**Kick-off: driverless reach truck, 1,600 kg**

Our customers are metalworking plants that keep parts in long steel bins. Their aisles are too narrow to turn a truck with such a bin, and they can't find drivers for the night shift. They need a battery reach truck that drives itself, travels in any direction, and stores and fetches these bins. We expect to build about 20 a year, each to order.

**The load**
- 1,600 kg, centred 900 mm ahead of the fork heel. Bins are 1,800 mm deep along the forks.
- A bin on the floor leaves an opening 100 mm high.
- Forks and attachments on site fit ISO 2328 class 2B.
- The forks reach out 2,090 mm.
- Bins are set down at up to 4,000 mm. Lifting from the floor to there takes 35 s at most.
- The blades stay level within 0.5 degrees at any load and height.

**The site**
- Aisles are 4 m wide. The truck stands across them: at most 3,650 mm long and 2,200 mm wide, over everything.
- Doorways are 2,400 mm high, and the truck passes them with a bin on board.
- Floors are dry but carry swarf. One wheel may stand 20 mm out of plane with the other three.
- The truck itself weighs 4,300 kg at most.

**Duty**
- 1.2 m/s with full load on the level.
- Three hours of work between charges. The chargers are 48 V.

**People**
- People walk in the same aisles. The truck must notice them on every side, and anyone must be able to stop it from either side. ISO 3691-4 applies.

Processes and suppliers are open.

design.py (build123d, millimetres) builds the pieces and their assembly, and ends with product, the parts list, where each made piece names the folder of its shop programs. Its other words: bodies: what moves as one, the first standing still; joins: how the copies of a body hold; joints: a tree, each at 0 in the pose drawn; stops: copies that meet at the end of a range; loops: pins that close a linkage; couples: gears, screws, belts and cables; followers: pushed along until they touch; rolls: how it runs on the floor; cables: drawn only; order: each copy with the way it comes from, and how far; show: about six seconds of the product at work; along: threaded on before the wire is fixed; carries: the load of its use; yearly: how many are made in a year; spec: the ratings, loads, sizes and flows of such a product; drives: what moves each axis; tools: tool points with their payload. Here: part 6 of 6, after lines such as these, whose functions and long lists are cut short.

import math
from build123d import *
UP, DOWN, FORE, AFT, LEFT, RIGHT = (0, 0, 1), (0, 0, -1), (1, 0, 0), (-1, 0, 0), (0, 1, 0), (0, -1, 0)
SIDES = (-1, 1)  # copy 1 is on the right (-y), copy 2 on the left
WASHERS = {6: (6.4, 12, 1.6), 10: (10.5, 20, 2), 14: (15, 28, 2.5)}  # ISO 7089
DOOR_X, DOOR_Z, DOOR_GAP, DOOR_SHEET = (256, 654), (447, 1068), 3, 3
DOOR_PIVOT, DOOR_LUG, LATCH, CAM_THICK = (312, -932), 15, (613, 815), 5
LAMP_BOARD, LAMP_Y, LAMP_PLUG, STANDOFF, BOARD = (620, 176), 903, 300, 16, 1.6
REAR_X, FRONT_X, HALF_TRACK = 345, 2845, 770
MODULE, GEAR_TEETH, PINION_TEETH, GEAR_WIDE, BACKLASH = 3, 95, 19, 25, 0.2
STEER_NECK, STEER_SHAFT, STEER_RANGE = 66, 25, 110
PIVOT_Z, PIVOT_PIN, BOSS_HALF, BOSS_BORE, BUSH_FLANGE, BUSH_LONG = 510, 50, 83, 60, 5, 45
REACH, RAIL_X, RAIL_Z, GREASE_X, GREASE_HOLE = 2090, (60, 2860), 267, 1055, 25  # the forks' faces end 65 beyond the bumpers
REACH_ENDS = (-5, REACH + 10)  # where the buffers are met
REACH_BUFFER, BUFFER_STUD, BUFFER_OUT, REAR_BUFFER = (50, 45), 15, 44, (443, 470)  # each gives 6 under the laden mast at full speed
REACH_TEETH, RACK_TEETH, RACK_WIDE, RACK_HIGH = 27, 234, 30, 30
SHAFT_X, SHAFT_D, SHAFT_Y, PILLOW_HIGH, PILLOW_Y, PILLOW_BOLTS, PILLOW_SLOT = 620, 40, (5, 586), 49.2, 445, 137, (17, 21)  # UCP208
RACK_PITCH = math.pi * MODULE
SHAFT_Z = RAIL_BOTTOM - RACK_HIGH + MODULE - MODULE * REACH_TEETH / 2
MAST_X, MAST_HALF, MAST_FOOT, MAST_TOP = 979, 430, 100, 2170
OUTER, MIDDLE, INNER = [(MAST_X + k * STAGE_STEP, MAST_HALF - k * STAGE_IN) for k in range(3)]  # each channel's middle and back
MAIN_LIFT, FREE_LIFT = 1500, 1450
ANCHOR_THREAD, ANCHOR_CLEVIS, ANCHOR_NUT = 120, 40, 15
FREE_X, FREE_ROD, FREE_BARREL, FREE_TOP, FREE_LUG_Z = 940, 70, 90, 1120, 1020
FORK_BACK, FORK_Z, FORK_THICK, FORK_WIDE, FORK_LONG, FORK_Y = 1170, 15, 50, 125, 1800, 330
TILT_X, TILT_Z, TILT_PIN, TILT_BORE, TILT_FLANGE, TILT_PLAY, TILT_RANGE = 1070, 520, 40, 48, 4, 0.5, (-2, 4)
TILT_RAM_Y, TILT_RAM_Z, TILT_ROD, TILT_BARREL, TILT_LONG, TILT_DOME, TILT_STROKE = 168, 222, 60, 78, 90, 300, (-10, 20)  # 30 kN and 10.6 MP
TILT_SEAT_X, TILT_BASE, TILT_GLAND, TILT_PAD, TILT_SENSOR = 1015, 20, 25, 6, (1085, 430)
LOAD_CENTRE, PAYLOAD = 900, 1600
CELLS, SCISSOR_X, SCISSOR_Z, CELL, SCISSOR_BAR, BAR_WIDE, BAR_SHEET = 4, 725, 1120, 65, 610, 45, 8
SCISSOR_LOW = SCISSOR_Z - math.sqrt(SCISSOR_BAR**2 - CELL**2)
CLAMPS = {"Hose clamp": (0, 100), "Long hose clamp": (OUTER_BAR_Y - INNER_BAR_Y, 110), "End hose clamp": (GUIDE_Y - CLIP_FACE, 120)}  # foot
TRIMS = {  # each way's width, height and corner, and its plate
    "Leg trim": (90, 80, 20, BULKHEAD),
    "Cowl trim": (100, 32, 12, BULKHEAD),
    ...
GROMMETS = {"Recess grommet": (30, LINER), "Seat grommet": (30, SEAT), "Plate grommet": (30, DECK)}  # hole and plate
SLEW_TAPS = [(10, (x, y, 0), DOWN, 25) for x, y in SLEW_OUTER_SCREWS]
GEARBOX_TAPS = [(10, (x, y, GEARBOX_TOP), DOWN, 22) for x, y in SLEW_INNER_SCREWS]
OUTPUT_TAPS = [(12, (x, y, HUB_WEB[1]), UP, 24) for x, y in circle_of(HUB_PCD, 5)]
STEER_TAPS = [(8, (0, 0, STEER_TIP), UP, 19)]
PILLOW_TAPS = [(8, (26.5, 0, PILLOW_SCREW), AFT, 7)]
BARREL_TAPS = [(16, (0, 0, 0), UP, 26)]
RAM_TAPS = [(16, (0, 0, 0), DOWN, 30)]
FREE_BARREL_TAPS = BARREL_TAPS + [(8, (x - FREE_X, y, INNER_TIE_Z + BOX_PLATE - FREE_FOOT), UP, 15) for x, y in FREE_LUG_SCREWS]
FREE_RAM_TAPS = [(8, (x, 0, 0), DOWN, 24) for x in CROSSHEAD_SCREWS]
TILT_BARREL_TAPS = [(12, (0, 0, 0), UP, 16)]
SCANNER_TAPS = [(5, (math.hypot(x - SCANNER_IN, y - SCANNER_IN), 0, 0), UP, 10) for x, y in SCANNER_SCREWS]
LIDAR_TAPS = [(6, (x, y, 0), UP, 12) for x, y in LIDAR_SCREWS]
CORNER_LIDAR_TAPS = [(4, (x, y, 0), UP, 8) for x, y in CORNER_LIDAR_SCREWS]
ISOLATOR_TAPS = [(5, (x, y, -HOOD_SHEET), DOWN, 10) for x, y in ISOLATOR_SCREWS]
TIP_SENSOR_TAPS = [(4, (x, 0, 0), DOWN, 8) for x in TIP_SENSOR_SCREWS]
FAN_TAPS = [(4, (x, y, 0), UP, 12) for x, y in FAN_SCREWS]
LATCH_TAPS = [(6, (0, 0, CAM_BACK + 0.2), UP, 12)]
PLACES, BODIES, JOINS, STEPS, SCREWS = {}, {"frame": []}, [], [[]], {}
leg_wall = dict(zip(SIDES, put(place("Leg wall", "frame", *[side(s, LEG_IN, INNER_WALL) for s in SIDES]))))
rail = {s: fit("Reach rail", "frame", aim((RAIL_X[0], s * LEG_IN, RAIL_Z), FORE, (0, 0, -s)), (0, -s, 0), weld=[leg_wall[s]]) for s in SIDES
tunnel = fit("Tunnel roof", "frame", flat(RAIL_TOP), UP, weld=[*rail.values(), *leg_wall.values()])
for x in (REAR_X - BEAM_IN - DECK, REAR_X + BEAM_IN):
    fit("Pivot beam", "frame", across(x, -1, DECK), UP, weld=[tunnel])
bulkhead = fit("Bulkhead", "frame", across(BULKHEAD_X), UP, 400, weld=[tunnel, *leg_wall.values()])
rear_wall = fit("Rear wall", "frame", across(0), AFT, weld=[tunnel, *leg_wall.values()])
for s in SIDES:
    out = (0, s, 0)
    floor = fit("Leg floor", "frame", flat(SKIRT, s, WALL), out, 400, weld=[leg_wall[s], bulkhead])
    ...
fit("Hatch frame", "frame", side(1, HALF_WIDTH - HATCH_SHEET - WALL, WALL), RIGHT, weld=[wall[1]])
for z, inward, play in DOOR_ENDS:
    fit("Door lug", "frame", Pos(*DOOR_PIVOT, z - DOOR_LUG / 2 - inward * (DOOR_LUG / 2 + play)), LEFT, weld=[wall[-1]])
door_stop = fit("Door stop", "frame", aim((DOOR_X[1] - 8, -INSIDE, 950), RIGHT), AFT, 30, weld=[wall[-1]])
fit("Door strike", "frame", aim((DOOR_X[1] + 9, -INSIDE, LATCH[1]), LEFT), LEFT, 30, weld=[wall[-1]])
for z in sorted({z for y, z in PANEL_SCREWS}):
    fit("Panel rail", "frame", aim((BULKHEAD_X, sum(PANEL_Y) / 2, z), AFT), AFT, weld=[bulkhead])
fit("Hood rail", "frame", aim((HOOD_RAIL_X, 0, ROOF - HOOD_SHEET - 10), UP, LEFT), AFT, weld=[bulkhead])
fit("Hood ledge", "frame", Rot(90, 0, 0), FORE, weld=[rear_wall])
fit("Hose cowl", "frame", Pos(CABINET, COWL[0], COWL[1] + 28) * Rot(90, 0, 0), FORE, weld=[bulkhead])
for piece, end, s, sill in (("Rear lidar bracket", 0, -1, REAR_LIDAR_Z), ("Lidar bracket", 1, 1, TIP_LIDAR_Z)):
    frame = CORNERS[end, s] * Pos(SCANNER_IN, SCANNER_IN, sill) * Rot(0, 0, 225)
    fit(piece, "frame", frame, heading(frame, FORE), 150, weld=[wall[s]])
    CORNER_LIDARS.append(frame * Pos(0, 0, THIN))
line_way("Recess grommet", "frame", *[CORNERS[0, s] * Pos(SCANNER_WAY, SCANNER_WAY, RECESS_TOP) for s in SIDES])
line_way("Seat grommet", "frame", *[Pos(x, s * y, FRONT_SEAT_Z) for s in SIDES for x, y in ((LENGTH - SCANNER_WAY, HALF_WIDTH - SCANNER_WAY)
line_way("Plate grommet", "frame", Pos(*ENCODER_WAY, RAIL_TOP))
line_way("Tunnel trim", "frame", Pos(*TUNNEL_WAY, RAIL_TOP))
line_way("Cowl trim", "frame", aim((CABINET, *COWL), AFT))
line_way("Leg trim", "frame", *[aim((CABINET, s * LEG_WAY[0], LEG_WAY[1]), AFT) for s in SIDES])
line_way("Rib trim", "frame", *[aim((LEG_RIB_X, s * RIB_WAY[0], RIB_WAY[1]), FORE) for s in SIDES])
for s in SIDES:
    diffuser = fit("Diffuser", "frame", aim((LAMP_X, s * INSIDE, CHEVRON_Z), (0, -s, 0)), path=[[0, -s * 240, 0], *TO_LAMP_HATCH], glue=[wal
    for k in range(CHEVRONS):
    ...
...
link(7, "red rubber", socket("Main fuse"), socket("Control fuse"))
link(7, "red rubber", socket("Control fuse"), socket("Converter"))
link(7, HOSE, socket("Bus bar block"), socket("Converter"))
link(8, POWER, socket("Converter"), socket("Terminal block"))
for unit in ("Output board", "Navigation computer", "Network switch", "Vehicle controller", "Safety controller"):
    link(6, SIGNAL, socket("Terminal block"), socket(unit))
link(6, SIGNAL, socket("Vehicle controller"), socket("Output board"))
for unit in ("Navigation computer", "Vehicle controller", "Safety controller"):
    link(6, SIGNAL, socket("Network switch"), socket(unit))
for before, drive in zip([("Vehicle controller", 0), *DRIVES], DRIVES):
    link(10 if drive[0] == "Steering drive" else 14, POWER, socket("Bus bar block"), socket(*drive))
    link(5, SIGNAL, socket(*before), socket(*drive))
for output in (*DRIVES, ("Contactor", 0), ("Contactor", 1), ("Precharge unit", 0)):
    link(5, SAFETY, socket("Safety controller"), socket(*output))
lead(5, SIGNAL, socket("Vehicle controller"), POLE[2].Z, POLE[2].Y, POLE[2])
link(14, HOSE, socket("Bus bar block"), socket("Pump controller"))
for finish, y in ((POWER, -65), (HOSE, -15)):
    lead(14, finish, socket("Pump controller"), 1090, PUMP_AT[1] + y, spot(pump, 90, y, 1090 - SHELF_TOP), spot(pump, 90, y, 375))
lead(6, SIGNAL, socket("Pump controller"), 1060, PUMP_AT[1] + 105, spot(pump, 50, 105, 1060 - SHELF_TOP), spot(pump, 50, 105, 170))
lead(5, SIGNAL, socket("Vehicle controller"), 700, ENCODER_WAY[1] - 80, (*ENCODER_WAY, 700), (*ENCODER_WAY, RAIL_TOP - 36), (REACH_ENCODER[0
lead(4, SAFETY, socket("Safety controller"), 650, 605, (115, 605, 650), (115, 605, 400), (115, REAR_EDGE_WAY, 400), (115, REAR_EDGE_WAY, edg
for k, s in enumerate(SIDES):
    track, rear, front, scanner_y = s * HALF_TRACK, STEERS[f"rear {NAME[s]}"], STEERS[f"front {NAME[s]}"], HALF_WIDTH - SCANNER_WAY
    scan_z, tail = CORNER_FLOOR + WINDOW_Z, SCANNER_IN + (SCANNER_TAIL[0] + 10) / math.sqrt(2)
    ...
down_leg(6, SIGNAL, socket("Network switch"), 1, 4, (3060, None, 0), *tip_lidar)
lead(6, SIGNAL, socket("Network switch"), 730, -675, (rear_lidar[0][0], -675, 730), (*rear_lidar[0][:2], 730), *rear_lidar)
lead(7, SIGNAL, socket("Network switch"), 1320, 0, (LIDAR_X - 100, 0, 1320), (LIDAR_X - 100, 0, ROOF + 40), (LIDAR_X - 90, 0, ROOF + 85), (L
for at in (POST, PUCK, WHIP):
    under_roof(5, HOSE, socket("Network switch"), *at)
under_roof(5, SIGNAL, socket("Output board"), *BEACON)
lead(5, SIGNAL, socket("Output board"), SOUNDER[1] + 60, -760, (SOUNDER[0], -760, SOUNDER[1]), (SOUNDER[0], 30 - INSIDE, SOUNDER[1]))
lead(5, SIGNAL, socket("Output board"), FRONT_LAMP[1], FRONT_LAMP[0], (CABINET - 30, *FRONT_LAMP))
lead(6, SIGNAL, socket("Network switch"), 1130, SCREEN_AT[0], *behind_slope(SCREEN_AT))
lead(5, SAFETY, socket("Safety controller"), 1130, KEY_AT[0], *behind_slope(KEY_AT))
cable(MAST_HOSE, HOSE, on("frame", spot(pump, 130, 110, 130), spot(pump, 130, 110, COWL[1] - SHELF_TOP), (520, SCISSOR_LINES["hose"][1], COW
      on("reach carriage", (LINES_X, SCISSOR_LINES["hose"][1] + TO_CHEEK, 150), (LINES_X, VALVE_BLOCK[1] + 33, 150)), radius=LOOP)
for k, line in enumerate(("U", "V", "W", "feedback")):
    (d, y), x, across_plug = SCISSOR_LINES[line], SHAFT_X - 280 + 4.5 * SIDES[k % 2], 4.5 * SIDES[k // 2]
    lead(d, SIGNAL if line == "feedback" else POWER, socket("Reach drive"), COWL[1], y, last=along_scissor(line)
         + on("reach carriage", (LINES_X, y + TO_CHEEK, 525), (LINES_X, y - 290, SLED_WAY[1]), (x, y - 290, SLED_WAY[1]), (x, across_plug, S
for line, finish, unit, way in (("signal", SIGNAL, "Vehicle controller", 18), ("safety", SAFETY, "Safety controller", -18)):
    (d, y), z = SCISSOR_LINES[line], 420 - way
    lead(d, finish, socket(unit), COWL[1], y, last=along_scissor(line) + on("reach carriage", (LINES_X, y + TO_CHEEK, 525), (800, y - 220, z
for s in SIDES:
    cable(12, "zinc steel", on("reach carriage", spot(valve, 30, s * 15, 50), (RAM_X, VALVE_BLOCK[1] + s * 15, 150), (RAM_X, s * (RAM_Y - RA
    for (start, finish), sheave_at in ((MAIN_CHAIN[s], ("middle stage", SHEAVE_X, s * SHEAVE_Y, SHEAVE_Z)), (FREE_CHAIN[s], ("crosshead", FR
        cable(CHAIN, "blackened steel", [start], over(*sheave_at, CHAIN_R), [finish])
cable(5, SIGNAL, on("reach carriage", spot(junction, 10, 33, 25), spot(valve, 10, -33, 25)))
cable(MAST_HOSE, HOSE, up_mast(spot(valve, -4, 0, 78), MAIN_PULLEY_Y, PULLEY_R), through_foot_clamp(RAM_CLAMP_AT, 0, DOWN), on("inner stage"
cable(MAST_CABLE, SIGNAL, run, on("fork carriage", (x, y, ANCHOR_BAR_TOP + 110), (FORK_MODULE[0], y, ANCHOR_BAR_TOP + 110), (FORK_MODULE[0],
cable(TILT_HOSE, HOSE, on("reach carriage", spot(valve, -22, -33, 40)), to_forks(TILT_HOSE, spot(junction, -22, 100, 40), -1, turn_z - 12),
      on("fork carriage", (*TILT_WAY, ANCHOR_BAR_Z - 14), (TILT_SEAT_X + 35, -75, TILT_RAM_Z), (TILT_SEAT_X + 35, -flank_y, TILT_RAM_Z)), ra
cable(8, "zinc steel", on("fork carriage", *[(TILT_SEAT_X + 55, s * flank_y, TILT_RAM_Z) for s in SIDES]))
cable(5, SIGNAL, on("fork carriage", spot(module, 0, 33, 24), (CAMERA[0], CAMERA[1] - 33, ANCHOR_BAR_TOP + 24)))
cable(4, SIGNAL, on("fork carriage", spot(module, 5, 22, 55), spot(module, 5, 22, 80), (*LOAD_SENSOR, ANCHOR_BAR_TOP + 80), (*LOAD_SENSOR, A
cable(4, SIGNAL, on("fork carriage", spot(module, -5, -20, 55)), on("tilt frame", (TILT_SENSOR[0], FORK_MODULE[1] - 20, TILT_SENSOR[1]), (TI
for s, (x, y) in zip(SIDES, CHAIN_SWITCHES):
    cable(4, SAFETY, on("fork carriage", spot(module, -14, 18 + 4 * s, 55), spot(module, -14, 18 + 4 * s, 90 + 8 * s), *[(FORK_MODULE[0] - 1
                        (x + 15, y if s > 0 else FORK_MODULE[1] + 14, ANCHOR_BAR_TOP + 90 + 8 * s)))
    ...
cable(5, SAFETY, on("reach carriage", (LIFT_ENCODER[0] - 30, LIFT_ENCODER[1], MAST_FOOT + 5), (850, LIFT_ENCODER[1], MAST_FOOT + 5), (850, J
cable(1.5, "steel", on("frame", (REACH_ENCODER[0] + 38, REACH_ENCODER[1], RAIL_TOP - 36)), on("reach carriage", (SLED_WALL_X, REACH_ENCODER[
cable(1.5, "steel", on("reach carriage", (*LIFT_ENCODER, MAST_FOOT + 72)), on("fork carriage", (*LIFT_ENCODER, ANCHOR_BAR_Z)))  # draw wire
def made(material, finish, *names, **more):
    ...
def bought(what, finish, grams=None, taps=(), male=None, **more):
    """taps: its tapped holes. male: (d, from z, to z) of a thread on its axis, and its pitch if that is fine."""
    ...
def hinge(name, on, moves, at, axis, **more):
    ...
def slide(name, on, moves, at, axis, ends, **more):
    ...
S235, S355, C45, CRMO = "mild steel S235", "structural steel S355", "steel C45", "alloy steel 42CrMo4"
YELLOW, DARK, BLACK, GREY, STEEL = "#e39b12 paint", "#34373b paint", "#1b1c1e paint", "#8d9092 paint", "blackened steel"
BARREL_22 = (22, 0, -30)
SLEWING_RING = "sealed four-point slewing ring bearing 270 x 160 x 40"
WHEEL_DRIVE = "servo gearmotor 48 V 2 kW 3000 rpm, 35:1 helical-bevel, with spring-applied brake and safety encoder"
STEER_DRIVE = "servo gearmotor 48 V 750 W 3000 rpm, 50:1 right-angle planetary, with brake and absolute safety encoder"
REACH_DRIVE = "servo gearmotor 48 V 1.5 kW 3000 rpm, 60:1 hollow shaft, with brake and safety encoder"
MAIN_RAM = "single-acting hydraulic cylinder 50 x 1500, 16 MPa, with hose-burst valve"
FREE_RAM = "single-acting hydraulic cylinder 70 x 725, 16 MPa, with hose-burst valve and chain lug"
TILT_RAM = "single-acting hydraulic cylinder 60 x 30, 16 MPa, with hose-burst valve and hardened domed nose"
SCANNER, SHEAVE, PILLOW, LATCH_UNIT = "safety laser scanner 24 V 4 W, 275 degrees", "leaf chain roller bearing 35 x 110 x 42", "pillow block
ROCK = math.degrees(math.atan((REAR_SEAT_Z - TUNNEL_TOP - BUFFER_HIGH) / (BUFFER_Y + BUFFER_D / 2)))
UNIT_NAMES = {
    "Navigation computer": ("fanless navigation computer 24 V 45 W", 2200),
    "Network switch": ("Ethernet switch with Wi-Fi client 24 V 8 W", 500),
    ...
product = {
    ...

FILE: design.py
    "pieces": {
        **made(S235, YELLOW, "Side wall right", "Side wall left", "Rear wall", "Leg top", "Leg floor", "Leg rib", "Well wall", "Hatch frame", "Door lug", "Door stop", "Door strike", "Hose cowl", "Hood ledge", "Hood rail", "Panel rail",
               "Button plate", "Lidar bracket", "Rear lidar bracket", "Door", "Door block", "Side hatch", "Rear cover", "Long leg cover", "Short leg cover", "Wheel cover"),
        **made(S355, YELLOW, "Bulkhead", "Leg wall", "Wheel seat right", "Wheel seat left", "Tunnel roof", "Pivot beam", "Ring boss", "Reach stop"),
        **made(S235, GREY, "Rear liner", "Tip liner", "Rear corner plate", "Tip corner plate", "Recess roof", "Shelf"),
        **made(S235, BLACK, "Hood", "Sensor stand", "Scanner guard", "Outer scissor bar", "Inner scissor bar", "Cabinet guide"),
        **made(S235, "zinc steel", "Lamp carrier", "Latch cam", "Scissor spacer", "Mesh guard", "Steering flag", "Cable post", "Cable bar", "Cheek shim", "Pad shim", "Pillow shim", "Motor shim"),
        **made(S235, DARK, "Mast guide", "Mast box side", "Mast box back", "Chain keeper"),
        **made(S355, "#4a443f paint", "Reach rail"),
        **made(S355, DARK, "Axle plate", "Axle web", "Axle boss", "Swivel web", "Carriage side", "Carriage wall", "Carriage floor", "Carriage deck", "Mast cheek", "Reach stub",
               "Outer channel", "Stage channel right", "Stage channel left", "Mast stub", "Mast foot", "Mast lug", "Mast collar", "Mast crown", "Middle foot", "Middle tie", "Middle yoke", "Sheave cheek",
               "Inner foot", "Inner tie", "Inner head", "Crosshead", "Roller plate", "Anchor bar", "Tilt seat", "Tilt upright", "Fork bar", "Carriage end plate"),
        **made("wear steel 450 HB", DARK, "Tilt pad"),
        **made("hardened shaft steel", "steel", "Tilt pin"),
        **made(CRMO, STEEL, "Axle pin", "Rear steering gear", "Front steering gear", "Steering pinion", "Reach pinion", "Wheel axle", "Sheave pin", "Crosshead pin"),
        **made(C45, "steel", "Rack"),
        **made(C45, "zinc steel", "Shear pin"),
        **made(C45, STEEL, "Half shaft", "Short spacer", "Long spacer", "End washer", "Pinion washer", "Pinch stub", "Pivot sleeve", "Guide sleeve"),
        **made("cast iron", DARK, "Load wheel hub", "Drive wheel hub"),
        **made("phosphor bronze", "bronze", "Scissor bush", "Side pad", "Thrust pad"),
        **made("acetal (POM)", "black plastic", "Hose pulley"),
        **made("PA12", "black plastic", *CLAMPS, "Clamp cap"),
        **made("acrylic", "#5cf08c plastic", "Chevron lens"),
        **made("acrylic", "white plastic", "Diffuser"),
        **made("aluminium 5052-H32", "aluminium", "Electrical panel"),
        **made("FR4", "green plastic", "Lamp board", "Output board"),
        **made(S355, DARK, "Hose lug"),
        **made("PA12", "black plastic", "Ram hose clamp", "Twin clamp"),
        **made(S355, DARK, "Tilt gusset"),
        **made("phosphor bronze", "bronze", "Guide roller"),
        **{name: {"bought": f"{dict(Cap='ISO4762', Button='ISO7380', Countersunk='ISO10642')[kind]} M{d}x{length}"} for name, (kind, d, length) in SCREWS.items()},
        "Set screw": {"bought": "ISO4026 M8x10"},
        "Anchor nut": {"bought": "ISO4032 M16"},
        "Pivot nut": {"bought": "ISO7040 M8"},
        "Clamp nut": {"bought": "ISO4032 M5"},
        "Clamp screw": {"bought": "TAPPING 3.5x22"},
        "Clinch nut": {"bought": "CLINCH M5"},
        **{f"Washer M{d}": {"bought": f"ISO7089 M{d}"} for d in WASHERS},
        "Standoff": {"bought": f"STANDOFF M4x{STANDOFF}"},
        "Shoulder screw": bought("shoulder screw ISO 7379 10 x 10, M8", "zinc steel", 20, male=(8, 0, -13)),
        "Long shoulder screw": bought("shoulder screw ISO 7379 10 x 25, M8", "zinc steel", 30, male=(8, 0, -13)),
        "Lug shim": bought("shim ring DIN 988 16 x 22 x 1", "steel", 1.4),
        "Roller shim": bought("shim ring DIN 988 35 x 45 x 1", "steel", 5),
        "Axle shim": bought("shim ring DIN 988 50 x 62 x 1", "steel", 8),
        "Axle bush": bought("flanged bronze bush 50 x 60 x 50 with graphite plugs", "bronze", 400, material="phosphor bronze"),
        "Tilt bush": bought("flanged bronze bush 40 x 48 x 28 with graphite plugs", "bronze", 150, material="phosphor bronze"),
        "Reach key": bought("parallel key DIN 6885 A 12 x 8 x 45", "steel", 32, material=C45),
        "Steering key": bought("parallel key DIN 6885 B 8 x 7 x 25", "steel", 11, material=C45),
        "Wheel bearing inner": bought("sealed ball bearing 6208-2RS C4", "steel", 130),
        "Wheel bearing outer": bought("sealed ball bearing 6208-2RS C4", "steel", 240),
        "Load tyre": bought("press-on polyurethane tyre 230 x 80 x 170 on a steel band", "#b8671e plastic", 3300),
        "Drive tyre": bought("press-on polyurethane tyre 300 x 110 x 230 on a steel band", "#b8671e plastic", 6800),
        "Fork": bought("forged fork arm 125 x 50 x 1800, ISO 2328 class 2B, quenched and tempered, with its maker's groove and pocket for a tip sensor", DARK, 106000, material=CRMO),
        "Mast roller": bought("sealed mast roller bearing 50 x 107.2 x 36", "steel", 1800),
        "Reach roller": bought("sealed mast roller bearing 60 x 123 x 42", "steel", 2700),
        "Pinch roller": bought("sealed yoke track roller bearing NATR17-PP, 17 x 40 x 21", "steel", 145),
        "Sheave": bought(SHEAVE, "steel", 1300),
        "Sheave inner": bought(SHEAVE, "steel", 350),
        "Chain anchor": bought("leaf chain anchor bolt M16 for LH1044", STEEL, 300, male=(16, 0, -ANCHOR_THREAD)),
        "Grease plug": bought("screw plug DIN 910 M20 x 1.5", STEEL, 65, male=(20, 0, -14, 1.5)),
        "Flush pull": bought("recessed pull handle 140 x 56, steel", "zinc steel", 200),
        "Axle buffer": bought("rubber buffer 50 x 27 with M10 stud", "black rubber", 110, male=(10, 0, -16)),
        "Reach buffer": bought("solid polyurethane buffer 50 x 45 with M10 stud", "#b8671e plastic", 140, male=(10, 0, -BUFFER_STUD)),
        "Lifting ring": bought("swivel lifting ring M20, 2 t", "#e8a030 paint", 900, male=(20, 0, -24)),
        "Slewing ring outer": bought(SLEWING_RING, "steel", 5500, SLEW_TAPS),
        "Slewing ring inner": bought(SLEWING_RING, "steel", 4100),
        "Drive gearbox": bought(WHEEL_DRIVE, GREY, 36000, GEARBOX_TAPS),
        "Traction motor": bought(WHEEL_DRIVE, BLACK, 15000),
        "Drive output": bought(WHEEL_DRIVE, "steel", 4200, OUTPUT_TAPS),
        "Steering gearmotor": bought(STEER_DRIVE, BLACK, 8200),
        "Steering output": bought(STEER_DRIVE, "steel", 400, STEER_TAPS),
        "Reach gearmotor": bought(REACH_DRIVE, BLACK, 19000),
        "Reach output": bought(REACH_DRIVE, "steel", 1900),
        "Pillow block": bought(PILLOW, "#2f5f8f paint", 1600),
        "Pillow ring": bought(PILLOW, "steel", 350, PILLOW_TAPS),
        "Main barrel": bought(MAIN_RAM, DARK, 19000, BARREL_TAPS),
        "Main ram": bought(MAIN_RAM, "chrome", 30000, RAM_TAPS),
        "Free barrel": bought(FREE_RAM, DARK, 16000, FREE_BARREL_TAPS),
        "Free ram": bought(FREE_RAM, "chrome", 26000, FREE_RAM_TAPS),
        "Tilt barrel": bought(TILT_RAM, DARK, 1600, TILT_BARREL_TAPS),
        "Tilt ram": bought(TILT_RAM, "chrome", 1800),
        "Power unit": bought("hydraulic power unit 48 V 5 kW, 18 L/min, 20 L tank, filter, 16 MPa relief, holding and proportional lowering valves, pressure sensor", GREY, 62000),
        "Valve block": bought("hydraulic manifold with five ports and two seat valves, 24 V 20 W, shut when off", "aluminium", 1100),
        "Battery": bought("lithium iron phosphate battery 48 V 200 Ah with protection (BMS) and thermistor, fork pockets and a 350 A plug", "#2d4f7c paint", 110000),
        **{name: bought(what, "dark grey plastic", grams) for name, (what, grams) in UNIT_NAMES.items()},
        "Junction box": bought("sensor junction box 24 V", "grey plastic", 250),
        "Reach encoder": bought("absolute draw-wire encoder 2.5 m, 24 V 1 W", "aluminium", 500),
        "Lift encoder": bought("two-channel absolute draw-wire safety encoder 5 m, 24 V 1 W", "aluminium", 600),
        "Fork camera": bought("3D camera 24 V 6 W", "black plastic", 400),
        "Load sensor": bought("photoelectric load sensor 24 V 1 W", "black plastic", 120),
        "Tip sensor": bought("two-channel photoelectric fork-tip sensor 24 V 1 W, with background suppression", "black plastic", 30, TIP_SENSOR_TAPS),
        "Tilt sensor": bought("inclinometer 24 V 1 W, 0.1 degree", "aluminium", 120),
        "Chain switch": bought("slack-chain safety switch with sprung roller plunger, 24 V 2 A", "#f0b428 plastic", 260),
        "Fork module": bought("sensor module with safe inputs, CANopen Safety and Ethernet, 24 V 2 W", "grey plastic", 250),
        "Proximity switch": bought("inductive proximity switch M12 x 1, 24 V 0.3 W", "nickel", 40, male=(12, 0, -78, 1)),
        "Corner scanner": bought(SCANNER, "#9a9d9a plastic", 900, SCANNER_TAPS),
        "Scanner window": bought(SCANNER, "black plastic", 60),
        "Corner lidar": bought("3D lidar 24 V 7 W", "#5d6a76 plastic", 270, CORNER_LIDAR_TAPS),
        "Navigation laser": bought("navigation laser scanner 24 V 12 W, 360 degrees", "#262b2b plastic", 2400, LIDAR_TAPS),
        "Panel nut": bought("panel nut M22 x 1.5", "zinc steel", 18, [(22, (0, 0, 0), UP, 6)]),
        "Switch nut": bought("lock nut M12 x 1", "nickel", 4, threads=[{"male": False, "d": 12, "pitch": 1, "from": [0, 0, 0], "to": [0, 0, 4]}]),
        "Stop button": bought("emergency stop button 22 mm for panels of 1 to 6, two break contacts, M12 plug, 24 V 2 A", "#a01810 plastic", 60, male=(22, -4, -16)),
        "Stop collar": bought("emergency stop backing ring 62 mm", "#f0b428 plastic", 5),
        "Sounder": bought("panel sounder 24 V 2 W", "#9a6a14 plastic", 70, male=BARREL_22),
        "Beacon": bought("LED beacon 24 V 3 W", "#2c3430 plastic", 250, male=BARREL_22),
        "Post antenna": bought("Wi-Fi antenna on a post", "black plastic", 180, male=BARREL_22),
        "Puck antenna": bought("5G puck antenna", "black plastic", 280, male=BARREL_22),
        "Whip antenna": bought("folding remote-control antenna", "black plastic", 50, male=BARREL_22),
        "Cable gland": bought("cable gland M22", "black plastic", 15, male=BARREL_22),
        **{name: bought(f"cable grommet for a hole of {hole} in plate of {plate}", "black rubber", material="rubber") for name, (hole, plate) in GROMMETS.items()},
        **{name: bought(f"edge trim for plate of {sizes[3]}, cut to length", "black rubber", material="rubber") for name, sizes in TRIMS.items()},
        "Key switch": bought("key switch 22 mm, 24 V 2 A", "chrome", 70, male=BARREL_22),
        "Isolator": bought("battery isolator switch 48 V 300 A, with two M10 studs, for a hole of 60 and four screws", "red plastic", 600, ISOLATOR_TAPS),
        "Touch screen": bought("touch screen 5.7 inch for a 22 mm hole, 24 V 7 W", "black plastic", 420, male=BARREL_22),
        "Work lamp": bought("flat LED work lamp 24 V 6 W", "#8a93a3 plastic", 300, male=BARREL_22),
        "Latch body": bought(LATCH_UNIT, "chrome", 120, male=(22, 0, -10)),
        "Latch handle": bought(LATCH_UNIT, "chrome", 90, LATCH_TAPS),
        "Side edge": bought("contact bumper strip 20 x 45 on an aluminium rail, 2858 long", "#b9b6b2 plastic", 2200),
        "Rear edge": bought("contact bumper strip 20 x 45 on an aluminium rail, 1588 long", "#b9b6b2 plastic", 1250),
        "Tip edge": bought("contact bumper strip 20 x 45 on an aluminium rail, 174 long", "#b9b6b2 plastic", 140),
        "Rear corner edge": bought("contact bumper corner 20 x 45 on an aluminium rail, legs 200", "#b9b6b2 plastic", 270),
        "Tip corner edge": bought("contact bumper corner 20 x 45 on an aluminium rail, legs 230", "#b9b6b2 plastic", 320),
        "Charging plate": bought("charging contact plate 48 V 100 A", "black plastic", 900),
        "Fan": bought("fan 120 x 38 with finger guard, 24 V 5 W", "black plastic", 250, FAN_TAPS),
    },

    "bodies": BODIES,
    "joins": JOINS,
    "joints": [
        hinge("rock", "frame", "axle", (REAR_X, 0, PIVOT_Z), FORE, range=[-ROCK, ROCK], holds_by="load"),  # the floor sets it, through the two tyres
        *[hinge(name + " steer", s["carrier"], name + " swivel", s["at"], UP, range=[-STEER_RANGE, STEER_RANGE]) for name, s in STEERS.items()],
        *[hinge(name + " pinion", s["carrier"], name + " pinion", s["pinion_at"], UP) for name, s in STEERS.items()],
        *[hinge(name, w["on"], name, w["at"], AFT) for name, w in WHEELS.items()],
        slide("reach", "frame", "reach carriage", (MAST_X, 0, RAIL_Z), FORE, REACH_ENDS),
        hinge("reach shaft", "reach carriage", "reach shaft", (SHAFT_X, 0, SHAFT_Z), LEFT),
        slide("main lift", "reach carriage", "middle stage", (OUTER[0], 0, 400), UP, (0, MAIN_LIFT)),
        slide("inner lift", "middle stage", "inner stage", (MIDDLE[0], 0, 400), UP, (0, MAIN_LIFT)),
        slide("free lift", "inner stage", "fork carriage", (INNER[0], 0, 400), UP, (0, FREE_LIFT)),
        slide("free ram", "inner stage", "crosshead", (FREE_X, 0, FREE_TOP), UP, (0, FREE_LIFT / 2)),
        *[slide(name, "fork carriage", name, (TILT_SEAT_X + TILT_LONG, s * TILT_RAM_Y, TILT_RAM_Z), FORE, TILT_STROKE, after={"free ram": 50})  # to tip down, the forks must be 100 off the floor
          for s, name in zip(SIDES, TILTS)],
        hinge("tilt", "fork carriage", "tilt frame", (TILT_X, 0, TILT_Z), RIGHT, range=list(TILT_RANGE)),
        *[hinge(name, body, name, at, LEFT) for name, (body, at) in WHEELS_OF_MAST.items()],
        *[hinge(f"outer bar {k + 1}", f"inner bar {k}" if k else "frame", f"outer bar {k + 1}", pivot(k, SCISSOR_Z), LEFT) for k in range(CELLS)],
        *[hinge(f"inner bar {k + 1}", f"outer bar {k + 1}", f"inner bar {k + 1}", pivot(k + 0.5, SCISSOR_MID), LEFT) for k in range(CELLS)],
        hinge("latch", "door", "latch", latch_at.position, RIGHT, range=[0, 90], holds_by=[latch_body, latch_handle]),
        hinge("door", "frame", "door", (*DOOR_PIVOT, DOOR_Z[0]), DOWN, range=[0, 140], after={"latch": 90}, holds_by="hand"),
    ],
    "stops": [
        {"joint": "rock", "at": ROCK, "between": [axle, buffers[0]]},
        {"joint": "rock", "at": -ROCK, "between": [axle, buffers[1]]},
        {"joint": "reach", "at": REACH_ENDS[0], "between": [cheek[-1], rear_buffer[-1]]},
        {"joint": "reach", "at": REACH_ENDS[1], "between": [reach_rollers[1], front_buffer[-1]]},
        *[{"joint": "main lift", "at": at, "between": main_rams[0]} for at in (0, MAIN_LIFT)],
        *[{"joint": "free ram", "at": at, "between": free_ram} for at in (0, FREE_LIFT / 2)],
        *[{"joint": name, "at": at, "between": pair} for name, pair in zip(TILTS, tilt_rams) for at in TILT_STROKE],
        {"joint": "door", "at": 0, "between": [door, door_stop]},
    ],
    "loops": [
        {"between": ["frame", "inner bar 1"], "type": "slot", "at": list(pivot(0, SCISSOR_LOW)), "axis": list(LEFT), "along": list(UP)},
        *[{"between": [f"outer bar {k}", f"inner bar {k + 1}"], "at": list(pivot(k, SCISSOR_LOW)), "axis": list(LEFT)} for k in range(1, CELLS)],
        {"between": ["reach carriage", f"inner bar {CELLS}"], "at": list(pivot(CELLS, SCISSOR_Z)), "axis": list(LEFT)},
        {"between": ["reach carriage", f"outer bar {CELLS}"], "type": "slot", "at": list(pivot(CELLS, SCISSOR_LOW)), "axis": list(LEFT), "along": list(UP)},
    ],
    "couples": [
        *[{"follows": name + " pinion", "drive": name + " steer", "ratio": -GEAR_TEETH / PINION_TEETH, "between": s["mesh"]} for name, s in STEERS.items()],
        {"follows": "reach shaft", "drive": "reach", "ratio": -360 / (REACH_TEETH * RACK_PITCH), "between": [reach_pinion[-1], rack[-1]]},  # the left pair meshes too
        {"follows": "inner lift", "drive": "main lift", "ratio": 1, "cable": True},  # two leaf chains
        {"follows": "free lift", "drive": "free ram", "ratio": 2, "cable": True},  # two leaf chains
    ],
    "followers": [  # the forks' weight keeps the pads on the rams, and the oil that they share keeps the left ram level with the right
        {"joint": "tilt", "between": [tilt_pads[0], tilt_rams[0][1]], "toward": -1},
        {"joint": TILTS[1], "between": [tilt_rams[1][1], tilt_pads[1]], "toward": 1},
    ],
    "drives": [
        *[{"joint": name + " steer", "by": s["by"], "rated": 480, "peak": 900, "speed": 70, "brake": True} for name, s in STEERS.items()],  # 2.39 N m x 250 x 0.81
        *[{"joint": name, "by": w["by"], "rated": 200, "peak": 450, "speed": 510, "brake": True} for name, w in WHEELS.items() if "by" in w],  # 6.37 N m x 35 x 0.9
        {"joint": "reach", "by": reach_motor, "rated": 6000, "peak": 12000, "speed": 200, "brake": True},  # 4.77 N m x 60 x 0.85 on a radius of 40.5
        {"joint": "main lift", "by": main_rams[0], "rated": 52000, "peak": 58000, "speed": 75, "brake": True},
        {"joint": "free ram", "by": free_ram, "rated": 52000, "peak": 57000, "speed": 75, "brake": True},
        {"joint": TILTS[0], "by": tilt_rams[0], "rated": 75000, "peak": 83000, "speed": 6, "brake": True},
    ],
    "tools": [{"on": forks[0], "at": [FORK_BACK + FORK_THICK + LOAD_CENTRE, 0, FORK_Z + FORK_THICK], "payload_kg": PAYLOAD}],
    "rolls": {"along": list(LEFT), "wheels": [[name, w["tyre"]] for name, w in WHEELS.items()]},
    "cables": CABLES,
    "order": STEPS[0],  # painting, and laying chains, hoses and cables, come between these steps
    "carries": [{"on": forks, "newtons": round(PAYLOAD * 9.81)}],
    "show": [
        {"move": {"roll": 700}, "seconds": 1.5},
        {"move": {"free ram": FREE_LIFT / 2}, "seconds": 1},
        {"move": {"main lift": 900}, "seconds": 1},
        {"move": {"reach": REACH}, "seconds": 1.5},
        {"move": {"main lift": 950}, "seconds": 0.4},
        {"move": {TILTS[0]: 18}, "seconds": 0.6},
        {"move": {"reach": 0}, "seconds": 1.2},
        {"move": {"main lift": 0}, "seconds": 0.8},
        {"move": {"free ram": 200}, "seconds": 0.6},
        {"move": {name + " steer": 90 for name in STEERS}, "seconds": 0.8},
    ],
    "spec": {"grams": 3900000, "volts": 48},
}
